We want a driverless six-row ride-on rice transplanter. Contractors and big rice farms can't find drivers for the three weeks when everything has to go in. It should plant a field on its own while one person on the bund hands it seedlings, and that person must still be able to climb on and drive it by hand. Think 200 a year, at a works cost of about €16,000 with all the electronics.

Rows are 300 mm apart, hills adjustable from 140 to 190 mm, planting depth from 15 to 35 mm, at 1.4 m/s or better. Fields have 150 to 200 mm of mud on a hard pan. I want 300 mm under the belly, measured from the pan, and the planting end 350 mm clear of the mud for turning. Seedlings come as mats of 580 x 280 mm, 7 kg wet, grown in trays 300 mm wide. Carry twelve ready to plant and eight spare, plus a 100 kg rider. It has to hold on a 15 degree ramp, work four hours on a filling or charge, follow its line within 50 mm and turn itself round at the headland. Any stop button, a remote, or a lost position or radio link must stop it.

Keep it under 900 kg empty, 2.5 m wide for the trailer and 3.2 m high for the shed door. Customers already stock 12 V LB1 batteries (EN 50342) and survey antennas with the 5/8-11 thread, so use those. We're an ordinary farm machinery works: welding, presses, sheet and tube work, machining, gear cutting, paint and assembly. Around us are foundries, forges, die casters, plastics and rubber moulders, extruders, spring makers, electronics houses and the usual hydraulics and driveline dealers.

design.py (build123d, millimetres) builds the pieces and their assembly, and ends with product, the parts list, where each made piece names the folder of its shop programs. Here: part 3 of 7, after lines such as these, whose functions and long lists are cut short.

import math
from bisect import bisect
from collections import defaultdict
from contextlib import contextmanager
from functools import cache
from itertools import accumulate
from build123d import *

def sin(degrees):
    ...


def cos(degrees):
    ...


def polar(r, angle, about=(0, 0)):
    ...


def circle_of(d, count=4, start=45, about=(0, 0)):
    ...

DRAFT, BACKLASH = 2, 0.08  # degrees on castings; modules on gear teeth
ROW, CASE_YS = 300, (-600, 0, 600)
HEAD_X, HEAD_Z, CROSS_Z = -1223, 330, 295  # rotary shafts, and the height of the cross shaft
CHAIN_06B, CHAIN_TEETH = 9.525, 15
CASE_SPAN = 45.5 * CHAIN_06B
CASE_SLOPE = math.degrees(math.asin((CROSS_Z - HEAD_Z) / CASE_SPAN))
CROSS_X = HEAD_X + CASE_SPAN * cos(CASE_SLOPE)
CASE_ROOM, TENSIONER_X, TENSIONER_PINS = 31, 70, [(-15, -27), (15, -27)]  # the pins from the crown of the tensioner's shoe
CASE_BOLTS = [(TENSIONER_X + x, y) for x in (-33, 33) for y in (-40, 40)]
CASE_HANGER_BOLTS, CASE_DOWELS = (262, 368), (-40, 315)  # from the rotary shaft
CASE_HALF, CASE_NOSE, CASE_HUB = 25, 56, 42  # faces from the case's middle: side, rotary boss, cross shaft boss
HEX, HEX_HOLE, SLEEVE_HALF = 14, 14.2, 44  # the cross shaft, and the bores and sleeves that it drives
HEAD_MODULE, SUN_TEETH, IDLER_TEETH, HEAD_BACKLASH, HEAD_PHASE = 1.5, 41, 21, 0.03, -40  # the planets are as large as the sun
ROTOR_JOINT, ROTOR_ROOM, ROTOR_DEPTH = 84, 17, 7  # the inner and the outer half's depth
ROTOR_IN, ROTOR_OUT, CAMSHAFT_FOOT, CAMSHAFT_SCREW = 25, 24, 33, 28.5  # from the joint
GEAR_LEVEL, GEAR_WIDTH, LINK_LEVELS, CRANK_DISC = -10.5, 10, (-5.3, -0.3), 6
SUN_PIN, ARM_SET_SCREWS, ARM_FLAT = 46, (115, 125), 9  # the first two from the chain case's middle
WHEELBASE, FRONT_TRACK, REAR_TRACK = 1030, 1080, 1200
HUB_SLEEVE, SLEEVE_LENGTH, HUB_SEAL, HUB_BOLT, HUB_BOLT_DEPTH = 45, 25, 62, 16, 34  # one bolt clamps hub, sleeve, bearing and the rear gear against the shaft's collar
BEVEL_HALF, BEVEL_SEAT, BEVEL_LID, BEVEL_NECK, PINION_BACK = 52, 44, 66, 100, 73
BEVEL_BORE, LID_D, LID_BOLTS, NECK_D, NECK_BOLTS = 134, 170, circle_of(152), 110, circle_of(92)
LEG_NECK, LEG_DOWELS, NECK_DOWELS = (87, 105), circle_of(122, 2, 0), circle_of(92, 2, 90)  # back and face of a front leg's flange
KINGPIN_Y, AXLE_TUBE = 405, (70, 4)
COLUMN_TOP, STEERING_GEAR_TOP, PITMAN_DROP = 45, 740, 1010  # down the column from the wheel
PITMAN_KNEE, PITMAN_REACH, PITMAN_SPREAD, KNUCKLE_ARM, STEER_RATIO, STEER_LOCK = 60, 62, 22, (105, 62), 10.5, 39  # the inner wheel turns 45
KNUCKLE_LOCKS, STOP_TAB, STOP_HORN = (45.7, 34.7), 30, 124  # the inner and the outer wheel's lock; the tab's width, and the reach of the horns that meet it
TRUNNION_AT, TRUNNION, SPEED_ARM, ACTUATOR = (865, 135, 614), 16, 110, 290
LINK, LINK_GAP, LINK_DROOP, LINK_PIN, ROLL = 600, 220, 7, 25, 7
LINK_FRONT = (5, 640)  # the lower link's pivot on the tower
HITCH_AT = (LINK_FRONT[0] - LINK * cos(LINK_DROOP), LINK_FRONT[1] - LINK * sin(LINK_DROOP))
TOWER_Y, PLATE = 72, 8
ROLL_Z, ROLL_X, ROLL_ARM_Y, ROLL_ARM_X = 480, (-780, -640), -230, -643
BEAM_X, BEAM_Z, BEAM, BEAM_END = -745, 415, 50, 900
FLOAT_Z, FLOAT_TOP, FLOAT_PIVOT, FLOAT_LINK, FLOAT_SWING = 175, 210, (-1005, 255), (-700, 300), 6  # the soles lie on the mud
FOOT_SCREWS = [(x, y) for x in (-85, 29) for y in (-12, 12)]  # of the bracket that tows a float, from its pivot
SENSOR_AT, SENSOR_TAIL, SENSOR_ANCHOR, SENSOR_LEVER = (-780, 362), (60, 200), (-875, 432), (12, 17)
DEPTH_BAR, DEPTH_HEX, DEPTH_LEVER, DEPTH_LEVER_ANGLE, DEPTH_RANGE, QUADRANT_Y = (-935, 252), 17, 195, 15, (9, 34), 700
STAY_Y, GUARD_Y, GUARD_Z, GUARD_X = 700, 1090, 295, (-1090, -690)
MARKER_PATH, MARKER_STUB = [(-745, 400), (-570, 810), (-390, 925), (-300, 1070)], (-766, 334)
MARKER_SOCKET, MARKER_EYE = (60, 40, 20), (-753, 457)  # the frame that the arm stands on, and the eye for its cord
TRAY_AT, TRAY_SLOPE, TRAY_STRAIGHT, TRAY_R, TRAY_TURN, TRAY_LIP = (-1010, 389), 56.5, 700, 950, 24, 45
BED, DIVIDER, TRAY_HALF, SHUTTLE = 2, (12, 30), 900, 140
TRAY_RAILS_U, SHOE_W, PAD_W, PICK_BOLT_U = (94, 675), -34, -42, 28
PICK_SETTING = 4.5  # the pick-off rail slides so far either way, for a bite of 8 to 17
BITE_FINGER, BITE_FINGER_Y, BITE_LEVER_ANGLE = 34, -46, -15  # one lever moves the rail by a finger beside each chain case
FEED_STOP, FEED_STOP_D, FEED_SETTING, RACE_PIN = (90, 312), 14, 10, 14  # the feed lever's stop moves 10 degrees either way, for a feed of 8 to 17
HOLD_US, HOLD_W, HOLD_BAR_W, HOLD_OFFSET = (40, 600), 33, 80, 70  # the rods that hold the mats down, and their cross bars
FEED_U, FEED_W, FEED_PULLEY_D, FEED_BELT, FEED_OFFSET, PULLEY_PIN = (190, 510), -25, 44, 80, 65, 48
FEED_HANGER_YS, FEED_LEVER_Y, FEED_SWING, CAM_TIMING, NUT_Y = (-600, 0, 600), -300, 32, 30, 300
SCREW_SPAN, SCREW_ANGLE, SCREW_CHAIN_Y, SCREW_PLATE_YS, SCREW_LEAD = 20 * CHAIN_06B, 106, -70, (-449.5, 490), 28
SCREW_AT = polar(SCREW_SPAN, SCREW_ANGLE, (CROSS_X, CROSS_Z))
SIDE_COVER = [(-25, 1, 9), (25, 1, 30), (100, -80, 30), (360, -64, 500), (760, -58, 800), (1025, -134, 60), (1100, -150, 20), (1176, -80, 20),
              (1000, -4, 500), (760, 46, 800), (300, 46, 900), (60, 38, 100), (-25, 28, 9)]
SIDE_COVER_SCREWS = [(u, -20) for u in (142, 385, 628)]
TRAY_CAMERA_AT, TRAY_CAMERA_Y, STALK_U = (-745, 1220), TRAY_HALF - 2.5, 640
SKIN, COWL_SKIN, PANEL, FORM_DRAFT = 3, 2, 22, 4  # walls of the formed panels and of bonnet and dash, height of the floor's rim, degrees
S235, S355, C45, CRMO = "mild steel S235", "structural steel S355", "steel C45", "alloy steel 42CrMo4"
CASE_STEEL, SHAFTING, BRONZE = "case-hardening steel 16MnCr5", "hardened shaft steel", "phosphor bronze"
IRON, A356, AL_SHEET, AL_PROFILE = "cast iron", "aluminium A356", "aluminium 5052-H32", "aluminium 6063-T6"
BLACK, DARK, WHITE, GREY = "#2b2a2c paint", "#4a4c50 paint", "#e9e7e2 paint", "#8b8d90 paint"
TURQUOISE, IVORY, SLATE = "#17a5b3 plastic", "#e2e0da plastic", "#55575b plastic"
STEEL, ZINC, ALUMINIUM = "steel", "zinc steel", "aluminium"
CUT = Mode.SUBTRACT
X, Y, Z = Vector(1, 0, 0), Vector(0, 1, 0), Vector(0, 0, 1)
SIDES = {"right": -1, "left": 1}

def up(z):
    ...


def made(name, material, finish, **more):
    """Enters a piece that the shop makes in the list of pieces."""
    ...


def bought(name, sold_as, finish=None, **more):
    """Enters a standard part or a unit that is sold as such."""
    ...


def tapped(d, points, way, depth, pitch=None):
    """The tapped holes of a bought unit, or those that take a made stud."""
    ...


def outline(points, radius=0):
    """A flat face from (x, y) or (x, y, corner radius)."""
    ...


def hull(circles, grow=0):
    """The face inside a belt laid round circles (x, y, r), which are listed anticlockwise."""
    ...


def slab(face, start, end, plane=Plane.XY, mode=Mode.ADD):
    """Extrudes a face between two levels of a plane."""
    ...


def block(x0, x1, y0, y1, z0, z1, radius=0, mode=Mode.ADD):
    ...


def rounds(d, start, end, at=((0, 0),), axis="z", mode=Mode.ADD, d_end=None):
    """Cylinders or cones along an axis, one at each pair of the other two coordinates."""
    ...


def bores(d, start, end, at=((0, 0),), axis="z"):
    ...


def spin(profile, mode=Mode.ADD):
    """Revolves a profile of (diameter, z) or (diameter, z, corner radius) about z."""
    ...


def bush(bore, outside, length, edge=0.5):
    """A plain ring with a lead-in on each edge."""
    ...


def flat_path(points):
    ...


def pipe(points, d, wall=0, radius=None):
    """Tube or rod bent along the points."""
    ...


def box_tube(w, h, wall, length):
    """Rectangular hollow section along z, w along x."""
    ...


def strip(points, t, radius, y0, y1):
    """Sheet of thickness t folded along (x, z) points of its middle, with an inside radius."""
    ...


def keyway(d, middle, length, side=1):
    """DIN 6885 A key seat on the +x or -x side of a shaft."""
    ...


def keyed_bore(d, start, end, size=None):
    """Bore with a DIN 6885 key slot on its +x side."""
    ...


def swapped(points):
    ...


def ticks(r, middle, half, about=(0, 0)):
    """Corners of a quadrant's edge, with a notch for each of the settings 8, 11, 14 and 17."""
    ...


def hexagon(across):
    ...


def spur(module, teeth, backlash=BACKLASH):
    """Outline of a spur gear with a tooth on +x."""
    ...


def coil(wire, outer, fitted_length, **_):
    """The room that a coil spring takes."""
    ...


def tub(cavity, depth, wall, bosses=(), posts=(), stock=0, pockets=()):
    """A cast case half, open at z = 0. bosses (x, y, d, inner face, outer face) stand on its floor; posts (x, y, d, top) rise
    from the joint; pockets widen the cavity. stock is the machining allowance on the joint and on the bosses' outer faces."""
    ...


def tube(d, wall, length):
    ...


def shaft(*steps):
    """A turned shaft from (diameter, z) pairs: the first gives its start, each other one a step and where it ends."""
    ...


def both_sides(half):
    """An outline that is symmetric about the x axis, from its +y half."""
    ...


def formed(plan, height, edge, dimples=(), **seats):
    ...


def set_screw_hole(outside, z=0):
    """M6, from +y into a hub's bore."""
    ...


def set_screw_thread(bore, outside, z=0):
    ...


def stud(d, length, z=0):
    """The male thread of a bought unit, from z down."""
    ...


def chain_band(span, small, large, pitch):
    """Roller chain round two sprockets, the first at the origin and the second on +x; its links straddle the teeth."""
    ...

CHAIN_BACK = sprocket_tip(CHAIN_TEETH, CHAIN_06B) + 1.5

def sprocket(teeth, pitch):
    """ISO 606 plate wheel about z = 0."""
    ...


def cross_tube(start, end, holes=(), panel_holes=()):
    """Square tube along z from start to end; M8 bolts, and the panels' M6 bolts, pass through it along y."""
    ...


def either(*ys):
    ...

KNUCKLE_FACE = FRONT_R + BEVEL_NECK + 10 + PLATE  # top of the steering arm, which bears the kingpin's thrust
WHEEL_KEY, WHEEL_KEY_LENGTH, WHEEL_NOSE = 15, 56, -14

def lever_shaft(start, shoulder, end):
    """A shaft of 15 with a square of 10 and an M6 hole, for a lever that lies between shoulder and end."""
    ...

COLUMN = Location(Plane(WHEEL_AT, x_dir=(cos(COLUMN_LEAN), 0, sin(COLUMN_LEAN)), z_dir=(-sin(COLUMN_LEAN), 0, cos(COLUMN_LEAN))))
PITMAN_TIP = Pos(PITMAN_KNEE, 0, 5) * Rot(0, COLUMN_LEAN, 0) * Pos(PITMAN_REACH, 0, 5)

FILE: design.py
@made("Steering arm", S355, BLACK)
def make_steering_arm():
    """At either lock one of its two horns lies flat against the tab of the axle's hanger."""
    half = STOP_TAB / 2
    horn = [(half, -20, 0), (half, -STOP_HORN, 3), (half + 18, -STOP_HORN, 8), (half + 38, -20, 0)]
    with BuildPart() as part:
        slab(hull([(0, 0, 57), (*KNUCKLE_ARM, 16)]), 0, PLATE)
        for way, lock in zip((-1, 1), KNUCKLE_LOCKS):
            slab(Rot(0, 0, way * lock) * outline([(way * x, y, r) for x, y, r in horn]), 0, PLATE)
            fillet(part.edges(Select.NEW).filter_by(Axis.Z), 6)
        Hole(30.15)
        bores(9, 0, PLATE, NECK_BOLTS)
        bores(6.1, 0, PLATE, swapped(NECK_DOWELS))
        bores(12.1, 0, PLATE, [KNUCKLE_ARM])
    return part.part


BALL_JOINT, BALL_RISE = "angle ball joint M12, 30 degrees", 22
PITMAN_BALL = (COLUMN * up(-PITMAN_DROP - 10) * PITMAN_TIP * Pos(0, PITMAN_SPREAD, BALL_RISE)).position
KNUCKLE_BALL = Vector(WHEELBASE + KNUCKLE_ARM[0], KINGPIN_Y + KNUCKLE_ARM[1], KNUCKLE_FACE + BALL_RISE)


@bought("Ball stud", BALL_JOINT, ZINC, material=CRMO, threads=stud(12, 26, -BALL_RISE))
def make_ball_stud():
    with BuildPart() as part:
        Sphere(9)
        rounds(11, -BALL_RISE + 4, 0)
        slab(hexagon(16), -BALL_RISE, -BALL_RISE + 4)
        rounds(12, -BALL_RISE - 26, -BALL_RISE)
    return part.part


@bought("Ball socket", BALL_JOINT, ZINC, material=C45, threads=tapped(12, [(45, 0, 0)], -X, 24))
def make_ball_socket():
    with BuildPart() as part:
        rounds(28, -4, 12)
        rounds(18, 8, 45, [(0, 0)], "x")
        Sphere(9.05, mode=CUT)
        rounds(16.2, -9, -3, mode=CUT)
        bores(12, 21, 45, axis="x")
    return part.part


@made("Tie rod", C45, ZINC)
def make_tie_rod():
    """Threaded M12 at both ends."""
    with BuildPart() as part:
        rounds(12, 25, round((KNUCKLE_BALL - PITMAN_BALL).length) - 25)
    return part.part


# ================================================================ lift and hitch
LINK_BAR_Y, BOSS = 50, TOWER_Y - 20.5


@made("Link bar", S355, BLACK)
def make_link_bar():
    with BuildPart() as part:
        box_tube(25, 50, 2.5, LINK + 56)
        bores(36, -13, 13, [(0, 28), (0, 28 + LINK)], "x")
    return part.part


@made("Link tie", S235, BLACK)
def make_link_tie():
    return cross_tube(12.5 - LINK_BAR_Y, LINK_BAR_Y - 12.5)


@made("Link boss", S355, BLACK)
def make_link_boss():
    with BuildPart() as part:
        bush(LINK_PIN + 3, 35.8, BOSS)
    return part.part


@bought("Link bush", "wrapped bronze bush 25 x 28 x 50", "bronze", material=BRONZE)
def make_link_bush():
    with BuildPart() as part:
        bush(LINK_PIN + 0.05, LINK_PIN + 3.05, 50, 0.3)
    return part.part


LINK_GRIP = 2 * (TOWER_Y + PLATE) - 0.5


@made("Link pin", CRMO, ZINC, threads=stud(12, 20.3, -LINK_GRIP - 4))
def make_link_pin():
    end = -LINK_GRIP
    with BuildPart() as part:
        spin([(0, 6), (32, 6), (34, 5), (34, 0), (LINK_PIN - 0.04, 0), (LINK_PIN - 0.04, end + 1), (LINK_PIN - 2, end), (9.4, end), (9.4, end - 4), (12, end - 4), (12, end - 23),
              (9.4, end - 24.3), (0, end - 24.3)])
    return part.part


@made("Pin washer", S235, ZINC)
def make_pin_washer():
    with BuildPart() as part:
        tube(34, 10.5, 6)
    return part.part


CYLINDER = "hydraulic cylinder, bore 55, rod 25, stroke 200, 200 bar, port G3/8, with built-in position sensor"
CYLINDER_LENGTH = math.hypot(HITCH_AT[0] - LINK_FRONT[0], HITCH_AT[1] + LINK_GAP - LINK_FRONT[1])


@bought("Cylinder barrel", CYLINDER, BLACK, material=S355, grams=4800)
def make_cylinder_barrel():
    with BuildPart() as part:
        slab(hull([(0, 0, 22), (45, 0, 16)]), -19.5, 19.5)
        rounds(65, 45, 330, axis="x")
        rounds(22, 25, 45, [(90, 0)], "y")
        bores(25.1, 60, 330, axis="x")
        Hole(LINK_PIN / 2 + 0.03)
    return part.part


@bought("Cylinder rod", CYLINDER, "chrome", material=C45, grams=2400)
def make_cylinder_rod():
    with BuildPart() as part:
        rounds(25, 106 - CYLINDER_LENGTH, -14, axis="x")
        rounds(44, -19.5, 19.5)
        Hole(LINK_PIN / 2 + 0.03)
    return part.part


@bought("Lift valve", "proportional raise-hold-lower valve with CAN, 12 V 2 A, 15 L/min, open centre, with lock valve and relief set to 80 bar", ALUMINIUM, material=A356, grams=2600)
def make_lift_valve():
    with BuildPart() as part:
        block(-55, 55, -25, 25, 0, 40, 4)
        rounds(36, -110, -55, [(0, 20)], "x")
        bores(9, 0, 40, [(-40, 0), (40, 0)])
    return part.part


@bought("Junction box", "sealed harness junction box, 32 ways, 12 V 35 A, with two 5 A outputs switched by CAN and cut by a common enable input", "black plastic", material="PA6-GF30", grams=220)
def make_junction_box():
    with BuildPart() as part:
        block(-55, 55, -25, 25, 0, 40, 4)
        bores(9, 0, 40, pair(80))
    return part.part


@made("Hitch plate", S355, BLACK)
def make_hitch_plate():
    x, z = HITCH_AT
    rear = ROLL_ARM_X
    with BuildPart() as part:
        slab(outline([(rear + 3, ROLL_Z - 40, 5), (x - 10, ROLL_Z - 40, 20), (x + 30, z - 20, 40), (x + 30, z + LINK_GAP + 30, 28), (rear + 8, z + LINK_GAP + 30, 20),
                      (rear, z + LINK_GAP + 5), (rear, z + 60), (rear + 3, z + 40)]), 0, PLATE)
        bores(LINK_PIN + 0.3, 0, PLATE, [(x, z), (x, z + LINK_GAP)])
    return part.part


@made("Roll plate", S355, BLACK)
def make_roll_plate():
    with BuildPart() as part:
        block(-TOWER_Y, TOWER_Y, -38, 45, 0, 15)
        Hole(17.6)
    return part.part


@made("Roll pin", S355, STEEL)
def make_roll_pin():
    """z runs rearward from the roll plate's front face."""
    end = 15 + ROLL_X[1] - ROLL_X[0] + 0.6
    with BuildPart() as part:
        shaft((0, -8), (48, 0), (35, end))
        bores(HUB_BOLT, end - HUB_BOLT_DEPTH, end)
    return part.part


@made("Roll arm", S355, BLACK)
def make_roll_arm():
    top = ROLL_Z + ACTUATOR
    with BuildPart() as part:
        slab(outline([(-TOWER_Y - PLATE, top - 90), (-TOWER_Y - PLATE, top + 18), (ROLL_ARM_Y - 18, top + 18, 16), (ROLL_ARM_Y - 18, top - 18, 16)]), 0, PLATE)
        bores(8, 0, PLATE, [(ROLL_ARM_Y, top)])
    return part.part


@made("Roll housing", S355, BLACK)
def make_roll_housing():
    with BuildPart() as part:
        bush(39, 55, ROLL_X[1] - ROLL_X[0])
    return part.part


@bought("Roll bush", "wrapped bronze bush 35 x 39 x 30", "bronze", material=BRONZE)
def make_roll_bush():
    with BuildPart() as part:
        bush(35.06, 39.05, 30)
    return part.part


@made("Roll cheek", S355, BLACK)
def make_roll_cheek():
    foot = BEAM_Z + BEAM / 2 - ROLL_Z
    with BuildPart() as part:
        slab(outline([(-24, foot), (24, foot), (24, foot + 14), (38, -8, 10), (38, 38, 30), (-38, 38, 30), (-38, -8, 10), (-24, foot + 14)]), 0, PLATE)
        Hole(27.7)
    return part.part


BEAM_TOP = BEAM_Z + BEAM / 2
LUG = 10
LUG_SECTION = [(BEAM_X - BEAM / 2, BEAM_TOP + LUG / 2), (ROLL_ARM_X + LUG / 2, BEAM_TOP + LUG / 2), (ROLL_ARM_X + LUG / 2, ROLL_Z + 16)]


@made("Roll lug", S355, BLACK)
def make_roll_lug():
    with BuildPart() as part:
        strip(LUG_SECTION, LUG, 15, -25, 25)
        bores(8, ROLL_ARM_X, ROLL_ARM_X + LUG, [(0, ROLL_Z)], "x")
    return part.part


# ================================================================ planter frame
TRAY = Location(Plane((TRAY_AT[0], 0, TRAY_AT[1]), x_dir=(cos(TRAY_SLOPE), 0, sin(TRAY_SLOPE)), z_dir=(-sin(TRAY_SLOPE), 0, cos(TRAY_SLOPE))))


def on_tray(u, w):
    """x and z in the machine of a point on the tray."""
    return polar(w, TRAY_SLOPE + 90, polar(u, TRAY_SLOPE, TRAY_AT))


SCREW_U, SCREW_W = ((TRAY.inverse() * Pos(SCREW_AT[0], 0, SCREW_AT[1])).position.dot(way) for way in (X, Z))


SHUTTLE_GUARD_SCREWS = [(BEAM_X + dx, SCREW_CHAIN_Y) for dx in (-8, 12)]


@made("Planter beam", S355, BLACK)
def make_planter_beam():
    with BuildPart() as part:
        box_tube(BEAM, BEAM, 3, 2 * BEAM_END)
        bores(6.6, -BEAM, BEAM, [(x - BEAM_X, y + BEAM_END) for x, y in SHUTTLE_GUARD_SCREWS], "y")
    return part.part


def beside_shuttle_chain(along, ahead):
    return polar(ahead, SCREW_ANGLE - 90, polar(along, SCREW_ANGLE, (CROSS_X, CROSS_Z)))


BEAM_UNDER = BEAM_Z - BEAM / 2
SHUTTLE_TENSIONER = [beside_shuttle_chain(SCREW_SPAN / 2 + x, y - CHAIN_BACK) for x, y in TENSIONER_PINS]

SHUTTLE_GUARD = [beside_shuttle_chain(140, -68), beside_shuttle_chain(-34, -68), beside_shuttle_chain(-34, 34),
                 beside_shuttle_chain((BEAM_UNDER - 1 - CROSS_Z - 34 * sin(SCREW_ANGLE - 90)) / sin(SCREW_ANGLE), 34), (BEAM_X + 22, BEAM_UNDER - 1)]


@made("Shuttle chain guard", S235, BLACK)
def make_shuttle_chain_guard():
    """Keeps the mud off the chain"""
    with BuildPart() as part:
        strip(SHUTTLE_GUARD, 2, 3, SCREW_CHAIN_Y - 22, SCREW_CHAIN_Y + 22)
        bores(6.6, BEAM_UNDER - 2, BEAM_UNDER, SHUTTLE_GUARD_SCREWS)
    return part.part


def beam_window(thickness):
    """The plate hangs on the beam's top; it has play at the other three sides."""
    half = BEAM / 2 + 0.3
    block(BEAM_X - half, BEAM_X + half, BEAM_Z - half, BEAM_TOP, 0, thickness, 5, CUT)


def beam_collar(reach):
    """The part of a hanger's outline that goes round the beam, as circles."""
    return [(BEAM_X + dx * 30, BEAM_Z + dz * 28, 9) for dx, dz in reach]


CASE_HANGER_HOLES = [polar(r, CASE_SLOPE, (HEAD_X, HEAD_Z)) for r in CASE_HANGER_BOLTS]
SENSOR_SCREWS = [(-18, 0), (18, 0)]
BITE_BAR = on_tray(PICK_BOLT_U, SHOE_W + 2 - BITE_FINGER)


def float_link(swing):
    """Where a float's front pin is when its nose has risen by that angle."""
    (px, pz), (lx, lz) = FLOAT_PIVOT, FLOAT_LINK
    return polar(math.dist(FLOAT_PIVOT, FLOAT_LINK), math.degrees(math.atan2(lz - pz, lx - px)) + swing, FLOAT_PIVOT)


@made("Case hanger", S355, BLACK)
def make_case_hanger():
    """The ends of the slot stop the float; its width leaves room for the depth setting."""
    (dx, dz), lx = DEPTH_BAR, FLOAT_LINK[0] - 2
    low, high = float_link(-FLOAT_SWING), float_link(FLOAT_SWING)
    with BuildPart() as part:
        slab(outline([(dx - 45, dz + 38, 15), (dx - 24, dz - 22, 18), (dx + 24, dz - 22, 18), (dx + 50, dz + 28, 30), (CROSS_X - 38, dz + 28, 8), (CROSS_X - 38, CROSS_Z + 38, 30),
                      (lx - 22, CROSS_Z + 38, 15), (lx - 22, low[1] - 14, 12), (lx + 22, low[1] - 14, 12), (lx + 22, BEAM_Z, 30), (lx - 6, BEAM_TOP + 12, 10),
                      (BEAM_X - 40, BEAM_TOP + 12, 10), (-860, 435, 40), on_tray(140, PAD_W), on_tray(8, PAD_W), (dx - 45, dz + 85, 20)]), 0, 6)
        beam_window(6)
        bores(8.2, 0, 6, CASE_HANGER_HOLES)
        bores(24.2, 0, 6, [DEPTH_BAR])
        block(lx - 11, lx + 11, low[1] - 5, high[1] + 5, 0, 6, 5, CUT)
        bores(24, 0, 6, [BITE_BAR])
        bores(17, 0, 6, [SENSOR_AT])
        bores(5.5, 0, 6, [(SENSOR_AT[0] + dx, SENSOR_AT[1]) for dx, _ in SENSOR_SCREWS])
        bores(3.98, 0, 6, [SENSOR_ANCHOR])
        bores(6, 0, 6, SHUTTLE_TENSIONER)
    return part.part


FEED_BOX_HOLES = [polar(76, a, (CROSS_X, CROSS_Z)) for a in (45, 135)]


@made("Feed box hanger", S355, BLACK)
def make_feed_box_hanger():
    with BuildPart() as part:
        slab(hull([(*FEED_BOX_HOLES[1], 14), (*FEED_BOX_HOLES[0], 16), *beam_collar([(1, -1), (1, 1), (-1, 1)])]), 0, 6)
        beam_window(6)
        bores(9, 0, 6, FEED_BOX_HOLES)
    return part.part


@made("Screw plate", S355, BLACK)
def make_screw_plate():
    with BuildPart() as part:
        slab(hull([(*SCREW_AT, 22), *beam_collar([(-1, -1), (1, -1), (1, 1)])]), 0, PLATE)
        beam_window(PLATE)
        bores(24, 0, PLATE, [SCREW_AT])
        slab(hull([(*SCREW_AT, 10.2), (*polar(30, TRAY_SLOPE + 90, SCREW_AT), 10.2)]), 0, PLATE, mode=CUT)  # the screw drops in here
    return part.part


@bought("Screw bush", "sintered bronze bush 20 x 24 x 8", "bronze", material="sintered bronze")
def make_screw_bush():
    with BuildPart() as part:
        bush(20.05, 24.05, PLATE, 0.3)
    return part.part


SHOE_BOLTS, SHOE_Y = (-24, 24), 48
SHOE_LENGTH, SHOE_NECK, SHOE_SLOT, SHOE_SLOT_W = 60, 5.2, 25, (-24.2, -18.8)  # the T-slot's two widths, and its floor and roof


@made("Rail pad", S235, BLACK)
def make_rail_pad():
    with BuildPart() as part:
        block(8, 140, -38, SHOE_Y + 14, PAD_W, SHOE_W, 5)
        bores(8, PAD_W, SHOE_W, [(PICK_BOLT_U, 0)])
        bores(6.6, PAD_W, SHOE_W, [(TRAY_RAILS_U[0] + u, SHOE_Y) for u in SHOE_BOLTS])
    return part.part


@made("Stay pad", S235, BLACK)
def make_stay_pad():
    """The shoe sits beside the stay's end, so that its bolts can be reached."""
    with BuildPart() as part:
        block(-34, 34, -42, 42, PAD_W, SHOE_W, 5)
        bores(6.6, PAD_W, SHOE_W, [(u, 22) for u in SHOE_BOLTS])
    return part.part


STAY_BEND = dict(points=flat_path([(BEAM_X, BEAM_TOP), (BEAM_X, BEAM_TOP + 70), on_tray(TRAY_RAILS_U[1], PAD_W - 100), on_tray(TRAY_RAILS_U[1], PAD_W)]), d=28, wall=2, radius=56)


@made("Tray stay", S355, GREY)
def make_tray_stay():
    with BuildPart() as part:
        pipe(**STAY_BEND)
    return part.part


def guard_bend(side):
    return dict(points=[(BEAM_X, side * 830, BEAM_Z - BEAM / 2), (BEAM_X, side * 830, GUARD_Z), (GUARD_X[1], side * GUARD_Y, GUARD_Z), (GUARD_X[0], side * GUARD_Y, GUARD_Z),
                        (GUARD_X[0], side * (GUARD_Y - 130), GUARD_Z)], d=25, wall=2, radius=50)


def guard(side):
    with BuildPart() as part:
        pipe(**guard_bend(side))
    return part.part


@made("Planter guard right", S355, WHITE)
def make_planter_guard_right():
    return guard(-1)


@made("Planter guard left", S355, WHITE)
def make_planter_guard_left():
    return guard(1)


MARKER_BOLTS = [(BEAM_X - 42, BEAM_Z - 30), (BEAM_X + 42, BEAM_Z - 30)]


def beam_cap(hole, tab=0):
    with BuildPart() as part:
        block(BEAM_X - 56, BEAM_X + 56, BEAM_Z - 46, BEAM_Z + 34, 0, PLATE, 12)
        if tab:
            block(BEAM_X - 48, BEAM_X - 8, tab, BEAM_Z, 0, PLATE, 12)
            rounds(28, 0, PLATE, [MARKER_EYE])
            bores(12, 0, PLATE, [MARKER_EYE])
        bores(hole, 0, PLATE, MARKER_BOLTS)
    return part.part


@made("Beam cap", S235, BLACK)
def make_beam_cap():
    return beam_cap(8)


@made("Marker foot", S235, GREY)
def make_marker_foot():
    return beam_cap(9, MARKER_STUB[1] - 14)


@made("Marker socket", S235, GREY)
def make_marker_socket():
    length, width, depth = MARKER_SOCKET
    with BuildPart() as part:
        box_tube(length, width, 3, depth)
    return part.part


@made("Marker stub", S235, WHITE)
def make_marker_stub():
    with BuildPart() as part:
        rounds(16, 0, 75)
    return part.part


MARKER_BEND = dict(points=flat_path(MARKER_PATH), d=19, wall=2.5, radius=57)


@made("Marker arm", S355, GREY)
def make_marker_arm():
    """The row marker is not used when driving by satellite: it is bolted fast in its folded place"""
    with BuildPart() as part:
        pipe(**MARKER_BEND)
    return part.part


@made("Marker pin", S235, WHITE)
def make_marker_pin():
    with BuildPart() as part:
        rounds(16, -230, 10)
    return part.part


@made("Pick-off rail", AL_PROFILE, ALUMINIUM)
def make_pick_off_rail():
    """On the tray's axes: the mats' lower ends slide along its wall, and each claw passes through a gate."""
    half = TRAY_HALF + SHUTTLE + 10
    with BuildPart() as part:
        slab(outline(PICK_SECTION), -half, half, Plane.XZ)
        for y in ROW_YS:
            block(-40, -12, y - 17, y + 17, -8, 31, 4, CUT)
        for y in CASE_YS:
            slab(hull([(PICK_BOLT_U + u, y, PICK_SLOT / 2) for u in either(PICK_SETTING)]), SHOE_W, SHOE_W + 4, mode=CUT)
            slab(finger_window(y), SHOE_W, SHOE_W + 4, mode=CUT)
    return part.part


def finger_window(y):
    return Pos(PICK_BOLT_U, y + BITE_FINGER_Y) * outline(both_sides([(-6.1, 9), (6.1, 9)]), 3.5)


@made("Rail guide", BRONZE, "bronze")
def make_rail_guide():
    """Bolted tight to the pad; the pick-off rail slides under its flange."""
    with BuildPart() as part:
        spin([(8.2, 0), (PICK_SLOT - 0.2, 0), (PICK_SLOT - 0.2, 4.2), (19, 4.2), (19, RAIL_GUIDE), (8.2, RAIL_GUIDE)])
    return part.part


ROW_YS = [y + s * ROW / 2 for y in CASE_YS for s in (-1, 1)]
PICK_SLOT, RAIL_GUIDE = 13.2, 7
PICK_SECTION = [(-35, -7), (8, -7), (8, SHOE_W), (46, SHOE_W), (46, SHOE_W + 4), (12, SHOE_W + 4), (12, -3), (-32, -3), (-32, 26), (-35, 26)]
RAIL_SECTION = [p for s in (1, -1) for p in [(s * 15, -2), (s * 15, -5), (s * 2, -5), (s * 2, -19), (s * 12, -19, 1.5), (s * 12, -24, 1.5)][::s]]


@made("Tray rail", AL_PROFILE, ALUMINIUM)
def make_tray_rail():
    with BuildPart() as part:
        slab(outline(RAIL_SECTION), 3 - TRAY_HALF, TRAY_HALF - 3, Plane.XZ)
    return part.part


@made("Tray shoe", "acetal (POM)", "white plastic")
def make_tray_shoe():
    """Its T-slot holds the rail down with 0.2 of play; the rail's web and foot both bear the tray's weight down the slope."""
    half = SHOE_LENGTH / 2
    with BuildPart() as part:
        block(-32, 32, SHOE_W, -12, -half, half)
        block(*either(SHOE_SLOT / 2), *SHOE_SLOT_W, -half, half, mode=CUT)
        block(*either(SHOE_NECK / 2), SHOE_SLOT_W[1], -12, -half, half, mode=CUT)
        bores(6, SHOE_W, -12, [(u, 0) for u in SHOE_BOLTS], "y")
    return part.part


CROSS_PIN_Y = CASE_YS[-1] + SLEEVE_HALF + 2.2


@made("Cross shaft", C45, ZINC)
def make_cross_shaft():
    """A pin at each end keeps it in the sleeves."""
    with BuildPart() as part:
        slab(hexagon(HEX), -CROSS_PIN_Y - 8, CROSS_PIN_Y + 8)
        bores(3.98, -HEX, HEX, [(0, y) for y in either(CROSS_PIN_Y)], "y")
    return part.part


@made("Feed box sleeve", CRMO, STEEL)
def make_feed_box_sleeve():
    with BuildPart() as part:
        shaft((0, -BEVEL_LID), (25, -BEVEL_SEAT), (32, WHEEL_NOSE), (25, BEVEL_LID))
        slab(Rot(0, 0, 30) * hexagon(HEX_HOLE), -BEVEL_LID, BEVEL_LID, mode=CUT)
        keyway(25, WHEEL_KEY, WHEEL_KEY_LENGTH)
    return part.part


FLOAT_PLAN = both_sides([(-1250, 48, 35), (-1075, 48, 60), (-1020, 95, 60), (-815, 95, 25), (-785, 190, 35), (-575, 190, 60)])
FLOAT_WALL, FLOAT_NOSE, FLOAT_RISE = 4, (-715, -678), 22  # where sole and top turn up like a ski's, and at what angle
FLOAT_TIP = FLOAT_TOP + 60


def float_body(inset=0):
    """The float's outside, or with inset = wall the room in it. Its sides lean in toward the sole."""
    slope, knee = math.tan(math.radians(FLOAT_RISE)), inset * math.tan(math.radians(FLOAT_RISE / 2))
    sole, top = (FLOAT_NOSE[0] - knee, FLOAT_Z + inset), (FLOAT_NOSE[1] + knee, FLOAT_TOP - inset)
    side = outline([(-1300, sole[1]), (*sole, 200 - inset), *((-540, z + (-540 - x) * slope) for x, z in (sole, top)), (*top, 60 + inset), (-1300, top[1])])
    plan = outline(FLOAT_PLAN).outer_wire()
    plan = Face(plan.offset_2d(-inset / cos(FORM_DRAFT)) if inset else plan)
    solid = Solid.extrude_taper(up(FLOAT_TIP) * (-plan if plan.normal_at().Z > 0 else plan), Z * (FLOAT_Z - 5 - FLOAT_TIP), FORM_DRAFT)
    solid = (solid & Solid.extrude(Plane.XZ.offset(-200) * side, Y * -400)).solid()
    lying = [face for face in solid.faces() if abs(face.normal_at().Z) > 0.5]
    return solid.fillet(7 - inset, [edge for edge in solid.edges() if sum(edge in face.edges() for face in lying) == 1])


FLOAT_SCREWS = [(0, -12), (0, 12)]
WELL_NUTS = [(x + dx, y) for (x, _), holes in ((FLOAT_PIVOT, FOOT_SCREWS), (FLOAT_LINK, FLOAT_SCREWS)) for dx, y in holes]


@made("Float", "HDPE", "#3a3634 plastic")
def make_float():
    with BuildPart() as part:
        add(float_body())
        add(float_body(FLOAT_WALL), mode=CUT)
        bores(9.5, FLOAT_TOP - 6, FLOAT_TOP, WELL_NUTS)
    return part.part


@bought("Well nut", "closed rubber well nut M5 for a 9.5 hole", "black rubber", material="rubber CR", threads=tapped(5, [(0, 0, -5)], -Z, 9))
def make_well_nut():
    """Swells behind the float's wall, and seals its hole."""
    with BuildPart() as part:
        spin([(0, -17), (9.5, -17), (9.5, -8), (11, -FLOAT_WALL - 0.5), (9.5, -FLOAT_WALL), (9.5, 0), (13, 0), (13, 1), (0, 1)])
        bores(5, -14, 1)
    return part.part


FLOAT_SEAT = FLOAT_TOP + 1
FLOAT_PINS = {"Pivot bracket": (FLOAT_PIVOT[1] - FLOAT_SEAT, 50), "Float bracket": (FLOAT_LINK[1] - FLOAT_SEAT, 70)}  # height and length of each bracket's pin


def float_bracket_section(name):
    height, width = FLOAT_PINS[name]
    return [(s * (width / 2 - 1.5), z) for s in (-1, 1) for z in (height + 12, 1.5)[::-s]]


def float_bracket(name, start, end, screws_at):
    """y runs rearward from the pin."""
    strip(float_bracket_section(name), 3, 3, start, end)
    bores(10.1, -40, 40, [(0, FLOAT_PINS[name][0])], "x")
    bores(5.2, 0, 3, [(y, -x) for x, y in screws_at])


@made("Float bracket", S235, ZINC)
def make_float_bracket():
    with BuildPart() as part:
        float_bracket("Float bracket", -16, 16, FLOAT_SCREWS)
    return part.part


@made("Pivot bracket", S235, ZINC)
def make_pivot_bracket():
    """A channel that spreads the tow over four nuts, far enough apart not to be prised."""
    front, rear, top = -FOOT_SCREWS[-1][0] - 10, -FOOT_SCREWS[0][0] + 10, FLOAT_PINS["Pivot bracket"][0] + 12
    with BuildPart() as part:
        float_bracket("Pivot bracket", front, rear, FOOT_SCREWS)
        slab(outline([(front, -1), (rear, -1), (rear, 16, 4), (14, top, 10), (-12, top, 10), (front, 16, 4)]), -40, 40, Plane.YZ, Mode.INTERSECT)
    return part.part


DEPTH_ARM, DEPTH_ARM_HALF = math.dist(DEPTH_BAR, FLOAT_PIVOT), 21.5  # 1 of end play in the pivot bracket
DEPTH_ARM_SECTION = [(s * (DEPTH_ARM_HALF - 1.5), z) for s in (-1, 1) for z in (15, -19)[::-s]]


@made("Depth arm", S355, ZINC)
def make_depth_arm():
    """A channel on the depth bar; y runs rearward to the float's pivot."""
    with BuildPart() as part:
        strip(DEPTH_ARM_SECTION, 3, 3, -17, DEPTH_ARM + 12)
        slab(outline([(-17, -30), (DEPTH_ARM + 12, -30), (DEPTH_ARM + 12, 11, 8), (20, 15), (-17, 15, 6)]), -30, 30, Plane.YZ, Mode.INTERSECT)
        slab(hexagon(DEPTH_HEX + 0.2), -30, 30, Plane.YZ, CUT)
        bores(10.1, -30, 30, [(DEPTH_ARM, 0)], "x")
    return part.part


@bought("Depth bush", "flanged bush 24 x 6 with 17 hexagon bore", "black plastic", material="acetal (POM)")
def make_depth_bush():
    with BuildPart() as part:
        spin([(0, -3), (30, -3), (30, 0), (24.1, 0), (24.1, 6), (0, 6)])
        slab(hexagon(DEPTH_HEX + 0.1), -3, 6, mode=CUT)
    return part.part


DEPTH_PIN_YS = (-CASE_YS[-1] - CASE_HALF - 8.2, QUADRANT_Y + PLATE + 8.2)


@made("Depth bar", C45, ZINC)
def make_depth_bar():
    """A second one, turned end for end, sets the bite."""
    with BuildPart() as part:
        slab(hexagon(DEPTH_HEX), DEPTH_PIN_YS[0] - 8, DEPTH_PIN_YS[1] + 8)
        bores(3.98, -DEPTH_HEX, DEPTH_HEX, [(0, y) for y in DEPTH_PIN_YS], "y")
    return part.part


DEPTH_ARM_ANGLE = math.degrees(math.atan2(FLOAT_PIVOT[1] - DEPTH_BAR[1], FLOAT_PIVOT[0] - DEPTH_BAR[0]))


@made("Depth lever", S355, ZINC)
def make_depth_lever():
    with BuildPart() as part:
        slab(hull([(0, 0, 20), (DEPTH_LEVER, 0, 13)]), 0, PLATE)
        slab(Rot(0, 0, DEPTH_ARM_ANGLE - DEPTH_LEVER_ANGLE) * hexagon(DEPTH_HEX + 0.2), 0, PLATE, mode=CUT)
        bores(8, 0, PLATE, [(DEPTH_LEVER, 0)])
    return part.part


def clamp_slot(r, low, high, about, start, end):
    """An arc for the stud of a clamp knob."""
    with BuildSketch() as slot:
        SlotArc(Edge.make_three_point_arc(*(polar(r, a, about) for a in (low, (low + high) / 2, high))), 8.4)
    slab(slot.sketch, start, end, mode=CUT)


@made("Depth quadrant", S355, BLACK)
def make_depth_quadrant():
    """Hangs under the beam; the knob clamps the lever to it."""
    low, high = DEPTH_RANGE
    with BuildPart() as part:
        corners = [(*polar(DEPTH_LEVER + dr, low - 6, DEPTH_BAR), 10) for dr in (-18, 18)]
        slab(outline([*corners, (BEAM_X + 20, BEAM_UNDER), (BEAM_X - 45, BEAM_UNDER, 5), (*polar(DEPTH_LEVER - 20, high, DEPTH_BAR), 20)]), 0, 6)
        clamp_slot(DEPTH_LEVER, low, high, DEPTH_BAR, 0, 6)
    return part.part


BITE_SWING = math.degrees(math.asin(PICK_SETTING / BITE_FINGER))
BITE_BAR_ANGLE = BITE_LEVER_ANGLE + DEPTH_ARM_ANGLE - DEPTH_LEVER_ANGLE
FINGER_HEX = Rot(0, 0, BITE_BAR_ANGLE - TRAY_SLOPE - 30)  # its +y is the flat that the set screw bears on


@made("Bite finger", S355, ZINC)
def make_bite_finger():
    """Its round tip works in a window of the pick-off rail's foot."""
    with BuildPart() as part:
        slab(hull([(0, 0, 16), (BITE_FINGER - 6, 0, 4.5)]), -5, 5)
        rounds(12, -5, 5, [(BITE_FINGER, 0)])
        slab(FINGER_HEX * hexagon(DEPTH_HEX + 0.2), -5, 5, mode=CUT)
        add(FINGER_HEX * Solid.make_cylinder(3, 20, Plane.ZX), mode=CUT)
    return part.part


@made("Bite quadrant", S355, BLACK)
def make_bite_quadrant():
    """Hangs under the beam's right end; the notches in its edge show the bite."""
    low, high = BITE_LEVER_ANGLE - BITE_SWING, BITE_LEVER_ANGLE + BITE_SWING
    with BuildPart() as part:
        corners = [(*polar(DEPTH_LEVER + dr, low - 6, BITE_BAR), 10) for dr in (-18, 18)]
        slab(outline([*corners, *ticks(DEPTH_LEVER + 18, BITE_LEVER_ANGLE, BITE_SWING, BITE_BAR), (BEAM_X + 19, BEAM_UNDER), (BEAM_X - 25, BEAM_UNDER)]), 0, 6)
        clamp_slot(DEPTH_LEVER, low, high, BITE_BAR, 0, 6)
    return part.part


@bought("Clamp knob", "star knob DIN 6336, 50 across, stud M8 x 16", "black plastic", material="PA6-GF30", grams=55, threads=stud(8, 16))
def make_clamp_knob():
    with BuildPart() as part:
        rounds(8, -16, 0)
        rounds(20, 0, 18)
        rounds(50, 18, 32)
        bores(14, 18, 32, circle_of(56, 7))
    return part.part


FLOAT_SENSOR = "Hall angle sensor 5 V, 60 degrees, IP67, shaft on ball bearings for 300 N"
SENSOR_ANGLE = math.degrees(math.atan2(FLOAT_LINK[1] - SENSOR_AT[1], FLOAT_LINK[0] - SENSOR_AT[0]))
SENSOR_TAIL_AT, SENSOR_EYE = polar(*SENSOR_TAIL, SENSOR_AT), 7
SENSING_SPRING = dict(wire=1.8, outer=14, active_coils=23, free_length=63, fitted_length=round(math.dist(SENSOR_TAIL_AT, SENSOR_ANCHOR) - SENSOR_EYE - 2.2, 1))  # 7 N m on the float


@bought("Float sensor", FLOAT_SENSOR, "black plastic", material="PA6-GF30", grams=90, threads=tapped(5, [(x, y, 0) for x, y in SENSOR_SCREWS], -Z, 12))
def make_float_sensor():
    """Lies between the middle case's hangers, out of the way of clods."""
    with BuildPart() as part:
        block(-25, 25, -16, 16, -24, 0, 6)
        bores(15.1, -20, 0)
        bores(5, -12, 0, SENSOR_SCREWS)
    return part.part


@bought("Float sensor shaft", FLOAT_SENSOR, STEEL, material="stainless steel 304", threads=tapped(6, [(0, 0, SENSOR_LEVER[1])], -Z, 14))
def make_float_sensor_shaft():
    with BuildPart() as part:
        lever_shaft(-19.8, *SENSOR_LEVER)
    return part.part


@made("Sensor lever", S355, ZINC)
def make_sensor_lever():
    """The head of the float's pin runs in its slot, at every depth setting."""
    near, far = (math.dist(SENSOR_AT, float_link(s * FLOAT_SWING)) - s * 6 for s in (1, -1))
    tail = polar(SENSOR_TAIL[0], SENSOR_ANGLE - SENSOR_TAIL[1])
    with BuildPart() as part:
        slab(hull([(0, 0, 14), (far, 0, 14)]), *SENSOR_LEVER)
        slab(hull([(0, 0, 12), (*tail, SENSOR_EYE)]), *SENSOR_LEVER)
        slab(hull([(near, 0, 8.15), (far, 0, 8.15)]), *SENSOR_LEVER, mode=CUT)
        block(-5.1, 5.1, -5.1, 5.1, *SENSOR_LEVER, mode=CUT)
        bores(5, *SENSOR_LEVER, [tail])  # for the spring's hook
    return part.part


@made("Sensing spring", "stainless steel 304", STEEL)
def make_sensing_spring():
    with BuildPart() as part:
        coil(**SENSING_SPRING)
    return part.part


# ================================================================ mat tray
DIVIDER_YS = [k * ROW - TRAY_HALF for k in range(7)]
FEED_YS = [y + s * FEED_OFFSET for y in ROW_YS for s in (-1, 1)]


def tray_path(w, start=0, lip=TRAY_LIP):
    """The line that runs up the tray at the height w above its bed."""
    leg = (TRAY_R + w) * math.tan(math.radians(TRAY_TURN / 2))
    knee = (TRAY_STRAIGHT + leg, w)
    return [(start, w), knee, polar(leg + lip, -TRAY_TURN, knee)]


@made("Tray bed", AL_SHEET, ALUMINIUM)
def make_tray_bed():
    half = TRAY_HALF + DIVIDER[0] / 2
    with BuildPart() as part:
        strip(tray_path(-BED / 2), BED, TRAY_R - BED, -half, half)
        for y in FEED_YS:
            block(FEED_U[0] - 22, FEED_U[1] + 22, y - FEED_BELT / 2 - 4, y + FEED_BELT / 2 + 4, -BED, 0, 4, CUT)
    return part.part


DIVIDER_START = 8  # clear of the claws at the ends of the stroke


@made("Lane divider", AL_PROFILE, ALUMINIUM)
def make_lane_divider():
    with BuildPart() as part:
        strip(tray_path(DIVIDER[1] / 2, DIVIDER_START), DIVIDER[1], TRAY_R, -DIVIDER[0] / 2, DIVIDER[0] / 2)
        bores(6, DIVIDER[1] - 20, DIVIDER[1], [(u, 0) for u in HOLD_US])
    return part.part


HOLD_YS, HOLD_POST_YS = [y + s * HOLD_OFFSET for y in ROW_YS for s in (-1, 1)], DIVIDER_YS[::2]
HOLD_BEND = dict(points=flat_path([(HOLD_US[0], HOLD_BAR_W), (HOLD_US[0], HOLD_W), (HOLD_US[1], HOLD_W), (HOLD_US[1], HOLD_BAR_W)]), d=6, radius=24)


@made("Hold-down bar", S235, ZINC)
def make_hold_down_bar():
    with BuildPart() as part:
        block(-10, 10, -TRAY_HALF - 8, TRAY_HALF + 8, 0, 4)
        bores(6.6, 0, 4, [(0, y) for y in HOLD_POST_YS])
    return part.part


@made("Hold-down rod", S235, ZINC)
def make_hold_down_rod():
    """Lies among the stems just above the soil, so that the mats cannot buckle off the bed."""
    with BuildPart() as part:
        pipe(**HOLD_BEND)
    return part.part


@bought("Hold-down spacer", "spacer sleeve 6.4 x 12 x 50", ZINC, material=S235)
def make_hold_down_spacer():
    with BuildPart() as part:
        tube(12, 2.8, HOLD_BAR_W - DIVIDER[1])
    return part.part


def shaft_hanger(start, end, holes=()):
    with BuildPart() as part:
        slab(outline([(start, -BED), (start, -44, 14), (end, -44, 14), (end, -BED)]), -3, 3)
        bores(19, -3, 3, [(u, FEED_W) for u in FEED_U])
        if holes:
            bores(6, -3, 3, holes)
    return part.part


@made("Shaft hanger", AL_SHEET, ALUMINIUM)
def make_shaft_hanger():
    return shaft_hanger(FEED_U[0] - 25, FEED_U[1] + 25)


@made("Tray cheek", AL_SHEET, ALUMINIUM)
def make_tray_cheek():
    return shaft_hanger(SIDE_COVER_SCREWS[0][0] - 12, SIDE_COVER_SCREWS[-1][0] + 12, SIDE_COVER_SCREWS)


NUT_SCREWS = [(SCREW_U + s * 27, SCREW_W + 4) for s in (-1, 1)]


@made("Nut fork", AL_SHEET, ALUMINIUM)
def make_nut_fork():
    u, w = SCREW_U, SCREW_W
    with BuildPart() as part:
        slab(outline([(u - 38, -BED), (u - 38, w - 8, 6), (u - 17, w - 8), (u - 17, w + 17, 15), (u + 17, w + 17, 15), (u + 17, w - 8), (u + 38, w - 8, 6),
                      (u + 48, -BED)]), -3, 3)
        bores(19, -3, 3, [(FEED_U[0], FEED_W)])
        bores(6.6, -3, 3, NUT_SCREWS)
    return part.part


@bought("Feed bush", "sintered bronze bush 15 x 19 x 6", "bronze", material="sintered bronze")
def make_feed_bush():
    with BuildPart() as part:
        bush(15.1, 19.05, 6, 0.3)
    return part.part


PULLEY_PIN_YS, RACE_PIN_YS = [y - PULLEY_PIN for y in FEED_YS], [FEED_LEVER_Y + RACE_PIN, FEED_LEVER_Y - 20 - RACE_PIN]


@made("Feed shaft", SHAFTING, "chrome")
def make_feed_shaft():
    with BuildPart() as part:
        rounds(15, -TRAY_HALF - 6, TRAY_HALF + 6)
        bores(3.98, -8, 8, [(0, -y) for y in PULLEY_PIN_YS + RACE_PIN_YS], "y")
    return part.part


@bought("Shaft collar", "shaft collar DIN 705 15 x 25 x 12", ZINC, material=C45, threads=set_screw_thread(15, 25, 6))
def make_shaft_collar():
    with BuildPart() as part:
        bush(15.02, 25, 12)
        set_screw_hole(25, 6)
    return part.part


@bought("Screw collar", "shaft collar DIN 705 20 x 32 x 14", ZINC, material=C45, threads=set_screw_thread(20, 32, 7))
def make_screw_collar():
    with BuildPart() as part:
        bush(20.02, 32, 14)
        set_screw_hole(32, 7)
    return part.part


@made("Feed pulley", "acetal (POM)", "black plastic")
def make_feed_pulley():
    """Its cross pin lies in a hub beside the belt."""
    flange_d, half, end = FEED_PULLEY_D + 5, FEED_BELT / 2 + 0.2, PULLEY_PIN + 6
    with BuildPart() as part:
        spin([(15.1, -half - 1.5), (16, -half - 2), (flange_d, -half - 2), (flange_d, -half), (FEED_PULLEY_D, -half), (FEED_PULLEY_D, half), (flange_d, half),
              (flange_d, half + 2), (28, half + 2), (28, end), (16, end), (15.1, end - 0.5)])
        bores(4, -flange_d, flange_d, [(0, PULLEY_PIN)], "y")
    return part.part


@bought("Feed belt", "ribbed endless rubber belt 80 x 750, stretched on", "black rubber", material="rubber EPDM", grams=240)
def make_feed_belt():
    span, r = FEED_U[1] - FEED_U[0], FEED_PULLEY_D / 2
    wheels = [(0, 0, r), (span, 0, r)]
    with BuildPart() as part:
        slab(hull(wheels, 3), 0, FEED_BELT)
        for k in range(9):
            block(40 * k - 3, 40 * k + 3, r + 2, r + 5, 0, FEED_BELT)
        slab(hull(wheels, 0.02), 0, FEED_BELT, mode=CUT)
    return part.part


FREEWHEEL = "one-way roller clutch 15 x 28 x 16, with a slide-on inner race whose hub takes a cross pin"


@bought("Freewheel", FREEWHEEL, STEEL, material="bearing steel 100Cr6")
def make_freewheel():
    """The outer ring: it grips the race one way, and runs free the other."""
    with BuildPart() as part:
        spin([(21.1, -7), (23, -7), (23, -8), (28, -8), (28, 8), (23, 8), (23, 7), (21.1, 7)])
    return part.part


@bought("Freewheel race", FREEWHEEL, STEEL, material="bearing steel 100Cr6")
def make_freewheel_race():
    with BuildPart() as part:
        spin([(15.05, -RACE_PIN - 5), (22.8, -RACE_PIN - 5), (22.8, -7.1), (21, -7.1), (21, 7.1), (22.8, 7.1), (22.8, 8), (15.05, 8)])
        bores(4, -12, 12, [(0, -RACE_PIN)], "y")
    return part.part


@made("Feed lever", S235, ZINC)
def make_feed_lever():
    """At each end of the stroke a cam strikes its finger, and the belts advance by one bite. A spring draws it back until its arm meets the stop."""
    reach, angle = FEED_STOP
    arm = polar(reach + 4, angle + math.degrees(math.asin((FEED_STOP_D / 2 + 5) / reach)))
    with BuildPart() as part:
        slab(hull([(0, 0, 19), (0, -40, 12)]), -4, 4)
        slab(hull([(0, 0, 5), (*arm, 5)]), -4, 4)
        slab(hull([(0, 0, 10), (*LEVER_ANCHOR, 5)]), -4, 4)
        Hole(27.96 / 2)
        bores(3.98, -4, 4, [LEVER_ANCHOR])
    return part.part


LEVER_ANCHOR, HANGER_ANCHOR = (-22, -10), (-68, 3)  # from the feed shaft
FEED_SPRING = dict(wire=0.8, outer=8, active_coils=28, free_length=34, fitted_length=round(math.dist(LEVER_ANCHOR, HANGER_ANCHOR) - 4, 1))


@made("Lever hanger", AL_SHEET, ALUMINIUM)
def make_lever_hanger():
    """Carries the shafts beside the feed lever, and anchors its spring. A second freewheel in it keeps the feed shaft from turning back."""
    pivot, (reach, angle), end = (FEED_U[0], FEED_W), FEED_STOP, FEED_U[1] + 25
    u, w = FEED_U[0] + HANGER_ANCHOR[0], FEED_W + HANGER_ANCHOR[1]
    near, far = ((*polar(reach + 16, angle + s * (FEED_SETTING + 10), pivot), 8) for s in (-1, 1))
    quadrant = [(FEED_U[0] + 22, -44, 10), near, *ticks(reach + 16, angle, FEED_SETTING, pivot), far, (far[0], -44, 10)]
    with BuildPart() as part:
        slab(outline([(u - 10, -BED), (u - 10, -44, 14), *quadrant, (end, -44, 14), (end, -BED)]), -3, 3)
        bores(27.96, -3, 3, [pivot])
        bores(19, -3, 3, [(FEED_U[1], FEED_W)])
        bores(3.98, -3, 3, [(u, w)])
        clamp_slot(reach, angle - FEED_SETTING, angle + FEED_SETTING, pivot, -3, 3)
    return part.part


@made("Feed stop", S235, ZINC)
def make_feed_stop():
    """A knob clamps it in the lever hanger's slot, at the notch that matches the bite lever's."""
    with BuildPart() as part:
        rounds(FEED_STOP_D, 0, 22)
        Hole(4)
    return part.part


@bought("Spring anchor", "grooved pin with neck DIN 1469 4 x 20", STEEL, material="stainless steel 304")
def make_spring_anchor():
    with BuildPart() as part:
        spin([(0, -4), (4, -4), (4, 9), (2.8, 9), (2.8, 11), (4, 11), (4, 16), (0, 16)])
    return part.part


@made("Feed spring", "stainless steel 304", STEEL)
def make_feed_spring():
    with BuildPart() as part:
        coil(**FEED_SPRING)
    return part.part


@made("Feed cam", S235, ZINC)
def make_feed_cam():
    with BuildPart() as part:
        slab(hull([(0, 0, 17), (33, 0, 7)]), -5, 5)
        Hole(20.05 / 2)
        set_screw_hole(34)
    return part.part


REVERSING = "self-reversing lead screw 20 x 28, stroke 280, with pawl nut"


@bought("Reversing screw", REVERSING, STEEL, material=C45)
def make_reversing_screw():
    with BuildPart() as part:
        shaft((0, SCREW_PLATE_YS[0] - 8), (20, SCREW_PLATE_YS[-1] + 8))
    return part.part


@bought("Pawl nut", REVERSING, "bronze", material=BRONZE, threads=tapped(6, [(u - SCREW_U, w - SCREW_W, 3) for u, w in NUT_SCREWS], Z, 10))
def make_pawl_nut():
    holes = [(u - SCREW_U, w - SCREW_W) for u, w in NUT_SCREWS]
    with BuildPart() as part:
        rounds(32, -16, 20)
        block(-35, 35, -16, 16, 3, 13, 6)
        Hole(10.05)
        bores(6, 3, 13, holes)
    return part.part


def screw_sprocket():
    sprocket(CHAIN_TEETH, CHAIN_06B)
    rounds(31, -16, 16)
    set_screw_hole(31, 11)


@bought("Screw sprocket", "sprocket 06B, 15 teeth, bore 20 with M6 hole", STEEL, material=C45, threads=set_screw_thread(20, 31, 11))
def make_screw_sprocket():
    with BuildPart() as part:
        screw_sprocket()
        Hole(20.02 / 2)
    return part.part


@bought("Shuttle sprocket", "sprocket 06B, 15 teeth, 14 hexagon bore with M6 hole", STEEL, material=C45, threads=set_screw_thread(HEX, 31, 11))
def make_shuttle_sprocket():
    with BuildPart() as part:
        screw_sprocket()
        slab(hexagon(HEX + 0.05), -16, 16, mode=CUT)
    return part.part


@bought("Shuttle chain", "roller chain 06B, 55 links", "blackened steel", material=C45, grams=215)
def make_shuttle_chain():
    with BuildPart() as part:
        chain_band(SCREW_SPAN, CHAIN_TEETH, CHAIN_TEETH, CHAIN_06B)
    return part.part


def side_cover_form(hand):
    return dict(plan=[(u, hand * w, r) for u, w, r in SIDE_COVER], height=16, edge=6, dimples=[(u, hand * w) for u, w in SIDE_COVER_SCREWS])


@made("Tray side right", "ASA", TURQUOISE)
def make_tray_side_right():
    with BuildPart() as part:
        formed(**side_cover_form(1))
    return part.part


@made("Tray side left", "ASA", TURQUOISE)
def make_tray_side_left():
    with BuildPart() as part:
        formed(**side_cover_form(-1))
    return part.part


STALK_FOOT = on_tray(STALK_U, DIVIDER[1])
STALK_KNEE = polar((STALK_FOOT[0] - TRAY_CAMERA_AT[0]) / sin(TRAY_SLOPE), TRAY_SLOPE + 90, STALK_FOOT)
STALK_BEND = dict(points=flat_path([STALK_FOOT, STALK_KNEE, (TRAY_CAMERA_AT[0], TRAY_CAMERA_AT[1] + 18)]), d=16, radius=48)


@made("Camera stalk", AL_PROFILE, ALUMINIUM, threads=[{"male": True, "d": 16, "pitch": 2, "from": [TRAY_CAMERA_AT[0], 0, TRAY_CAMERA_AT[1]],
                                                      "to": [TRAY_CAMERA_AT[0], 0, TRAY_CAMERA_AT[1] + 18]}])
def make_camera_stalk():
    with BuildPart() as part:
        pipe(**STALK_BEND)
    return part.part


@bought("Mat camera", "sealed camera with lamp, 12 V 6 W", "#44464a plastic", material="PC", grams=380, threads=tapped(16, [(0, 0, 0)], Z, 22))
def make_mat_camera():
    with BuildPart() as part:
        slab(outline([(-72, 8), (72, 8), (76, 90), (-76, 90)], 8), -30, 30, Plane.XZ)
        rounds(30, 0, 10)
        bores(16, 0, 22)
    return part.part


@bought("Seedling mats", "two rice seedling mats 580 x 280, end to end", "#6f9a2e plastic", material="foam", grams=10000, prop=True)
def make_seedling_mats():
    """Their lower edge stands on the pick-off rail's wall, and has the slant that the claw cuts."""
    def point(run, w):
        turn = math.degrees(max(run - TRAY_STRAIGHT, 0) / TRAY_R)
        return polar(TRAY_R + w, 90 - turn, (min(run, TRAY_STRAIGHT), -TRAY_R))
    runs, wall = range(20, 1101, 30), PICK_SECTION[-2][0]
    under = [(wall, 0), (FEED_U[0] - 30, 0), (FEED_U[0] - 25, 2), (FEED_U[1] + 25, 2), (FEED_U[1] + 30, 0), (TRAY_STRAIGHT, 0), *(point(r, 0.4) for r in runs if r > TRAY_STRAIGHT)]
    with BuildPart() as part:
        for band in range(4):
            tips = [point(r + 6 * band, 112 - 18 * ((k + band) % 2) - 7 * (k * band % 3)) for k, r in enumerate(runs)]
            slab(outline(under + tips[::-1] + [(13, 60), (5, 30), (wall + 16, 25)]), 70 * band - 140, 70 * band - 70, Plane.XZ)
        for y in either(HOLD_OFFSET):  # the leaves part round the hold-down rods and their bars
            block(HOLD_US[0] - 4, HOLD_US[1] + 4, y - 4, y + 4, HOLD_W - 3, 120, mode=CUT)
        for u in HOLD_US:
            block(u - 11, u + 11, -ROW / 2, ROW / 2, HOLD_BAR_W - 1, 120, mode=CUT)
    return part.part

# ================================================================ planting heads
TENSIONER_POCKET = [(TENSIONER_X + x, y, 8) for x, y in ((-16, -57), (16, -57), (16, 57), (-16, 57))]
TENSIONER_SEATS = [(TENSIONER_X + x, s * (CHAIN_BACK - y)) for s in (1, -1) for x, y in TENSIONER_PINS]


def chain_case_casting(stock=0):
    """One pattern serves both halves, so the tensioner's pocket lies on both sides."""
    tub([(0, 0, CASE_ROOM), (CASE_SPAN, 0, CASE_ROOM)], CASE_HALF - 4, 4, [(0, 0, 46, 14, CASE_NOSE), (CASE_SPAN, 0, 59, CASE_HALF - 4, CASE_HUB)],
        [(*at, 17, CASE_HALF) for at in (*CASE_BOLTS, (CASE_DOWELS[0], 0))], stock, [TENSIONER_POCKET])
    rounds(18, CASE_HALF - 3, -stock, [(x, 0) for x in (*CASE_HANGER_BOLTS, CASE_DOWELS[1])], d_end=16)
    lean = math.tan(math.radians(DRAFT))
    for side in SIDES.values():  # ledges for the tensioner's pins
        ledge = [(45, 10.5), (66, 10.5), (66, CASE_HALF - 3), (45 - (CASE_HALF - 13.5) * lean, CASE_HALF - 3)]
        slab(outline([(side * y, z) for y, z in ledge]), TENSIONER_X - 23.8, TENSIONER_X + 23.8, Plane.YZ)


@bought("Chain tensioner", "spring-loaded chain tensioner for 06B with polyethylene shoe, 25 to 40 N, stroke 20", "black plastic", material="PA6-GF30", grams=45)
def make_chain_tensioner():
    """Presses on the slack run."""
    with BuildPart() as part:
        block(-22, 22, -36, -8, -10, 10, 6)
        rounds(120, -8, 8, [(0, -60)])
        block(-22, 22, -36, 1, -10, 10, 6, Mode.INTERSECT)
        bores(6.1, -10, 10, TENSIONER_PINS)
    return part.part


@bought("Tensioner spacer", "spacer sleeve 6.4 x 12 x 30", ZINC, material=S235)
def make_tensioner_spacer():
    with BuildPart() as part:
        tube(12, 2.8, 30)
    return part.part


@made("Chain case half", A356, ALUMINIUM)
def make_chain_case_half():
    with BuildPart() as part:
        chain_case_casting()
        bores(35, 0, 26)  # 6003
        bores(28, 26, CASE_NOSE)  # the sun's sleeve
        bores(47, 0, 33, [(CASE_SPAN, 0)])  # 6005
        bores(40, 33, CASE_HUB, [(CASE_SPAN, 0)])
        bores(9, 0, CASE_HALF, [(x, 0) for x in CASE_HANGER_BOLTS])
        bores(6.6, 0, CASE_HALF, CASE_BOLTS)
        bores(6, 10, 17, TENSIONER_SEATS)
        bores(6, 0, 13, [(x, 0) for x in CASE_DOWELS])
        bores(4.98, -24, 0, [(0, SUN_PIN)], "x")
    return part.part


@bought("Sprocket 06B", "sprocket 06B, 15 teeth, bore 17 with keyway", STEEL, material=C45)
def make_sprocket_06b():
    with BuildPart() as part:
        sprocket(CHAIN_TEETH, CHAIN_06B)
        rounds(30, -12, 12)
        rounds(22, -16, 16)
        keyed_bore(17, -16, 16)
    return part.part


@bought("Hex sprocket 06B", "sprocket 06B, 15 teeth, on a sleeve 25 with 14 hexagon bore", STEEL, material=C45)
def make_hex_sprocket_06b():
    with BuildPart() as part:
        sprocket(CHAIN_TEETH, CHAIN_06B)
        rounds(31, -21, 21)
        shaft((0, -SLEEVE_HALF), (25, SLEEVE_HALF))
        slab(hexagon(HEX_HOLE), -SLEEVE_HALF, SLEEVE_HALF, mode=CUT)
    return part.part


@bought("Planting chain", "roller chain 06B, 106 links", "blackened steel", material=C45, grams=390)
def make_planting_chain():
    with BuildPart() as part:
        chain_band(CASE_SPAN, CHAIN_TEETH, CHAIN_TEETH, CHAIN_06B)
    return part.part


@made("Rotary shaft", SHAFTING, STEEL)
def make_rotary_shaft():
    end = ROTOR_JOINT + ROTOR_OUT
    with BuildPart() as part:
        rounds(17, -end, end)
        keyway(17, 0, 20)
        bores(6, -9, 9, [(0, s * (end - 7)) for s in (-1, 1)], "x")
    return part.part


def head_gear(teeth):
    slab(spur(HEAD_MODULE, teeth, HEAD_BACKLASH), -GEAR_WIDTH / 2, GEAR_WIDTH / 2)
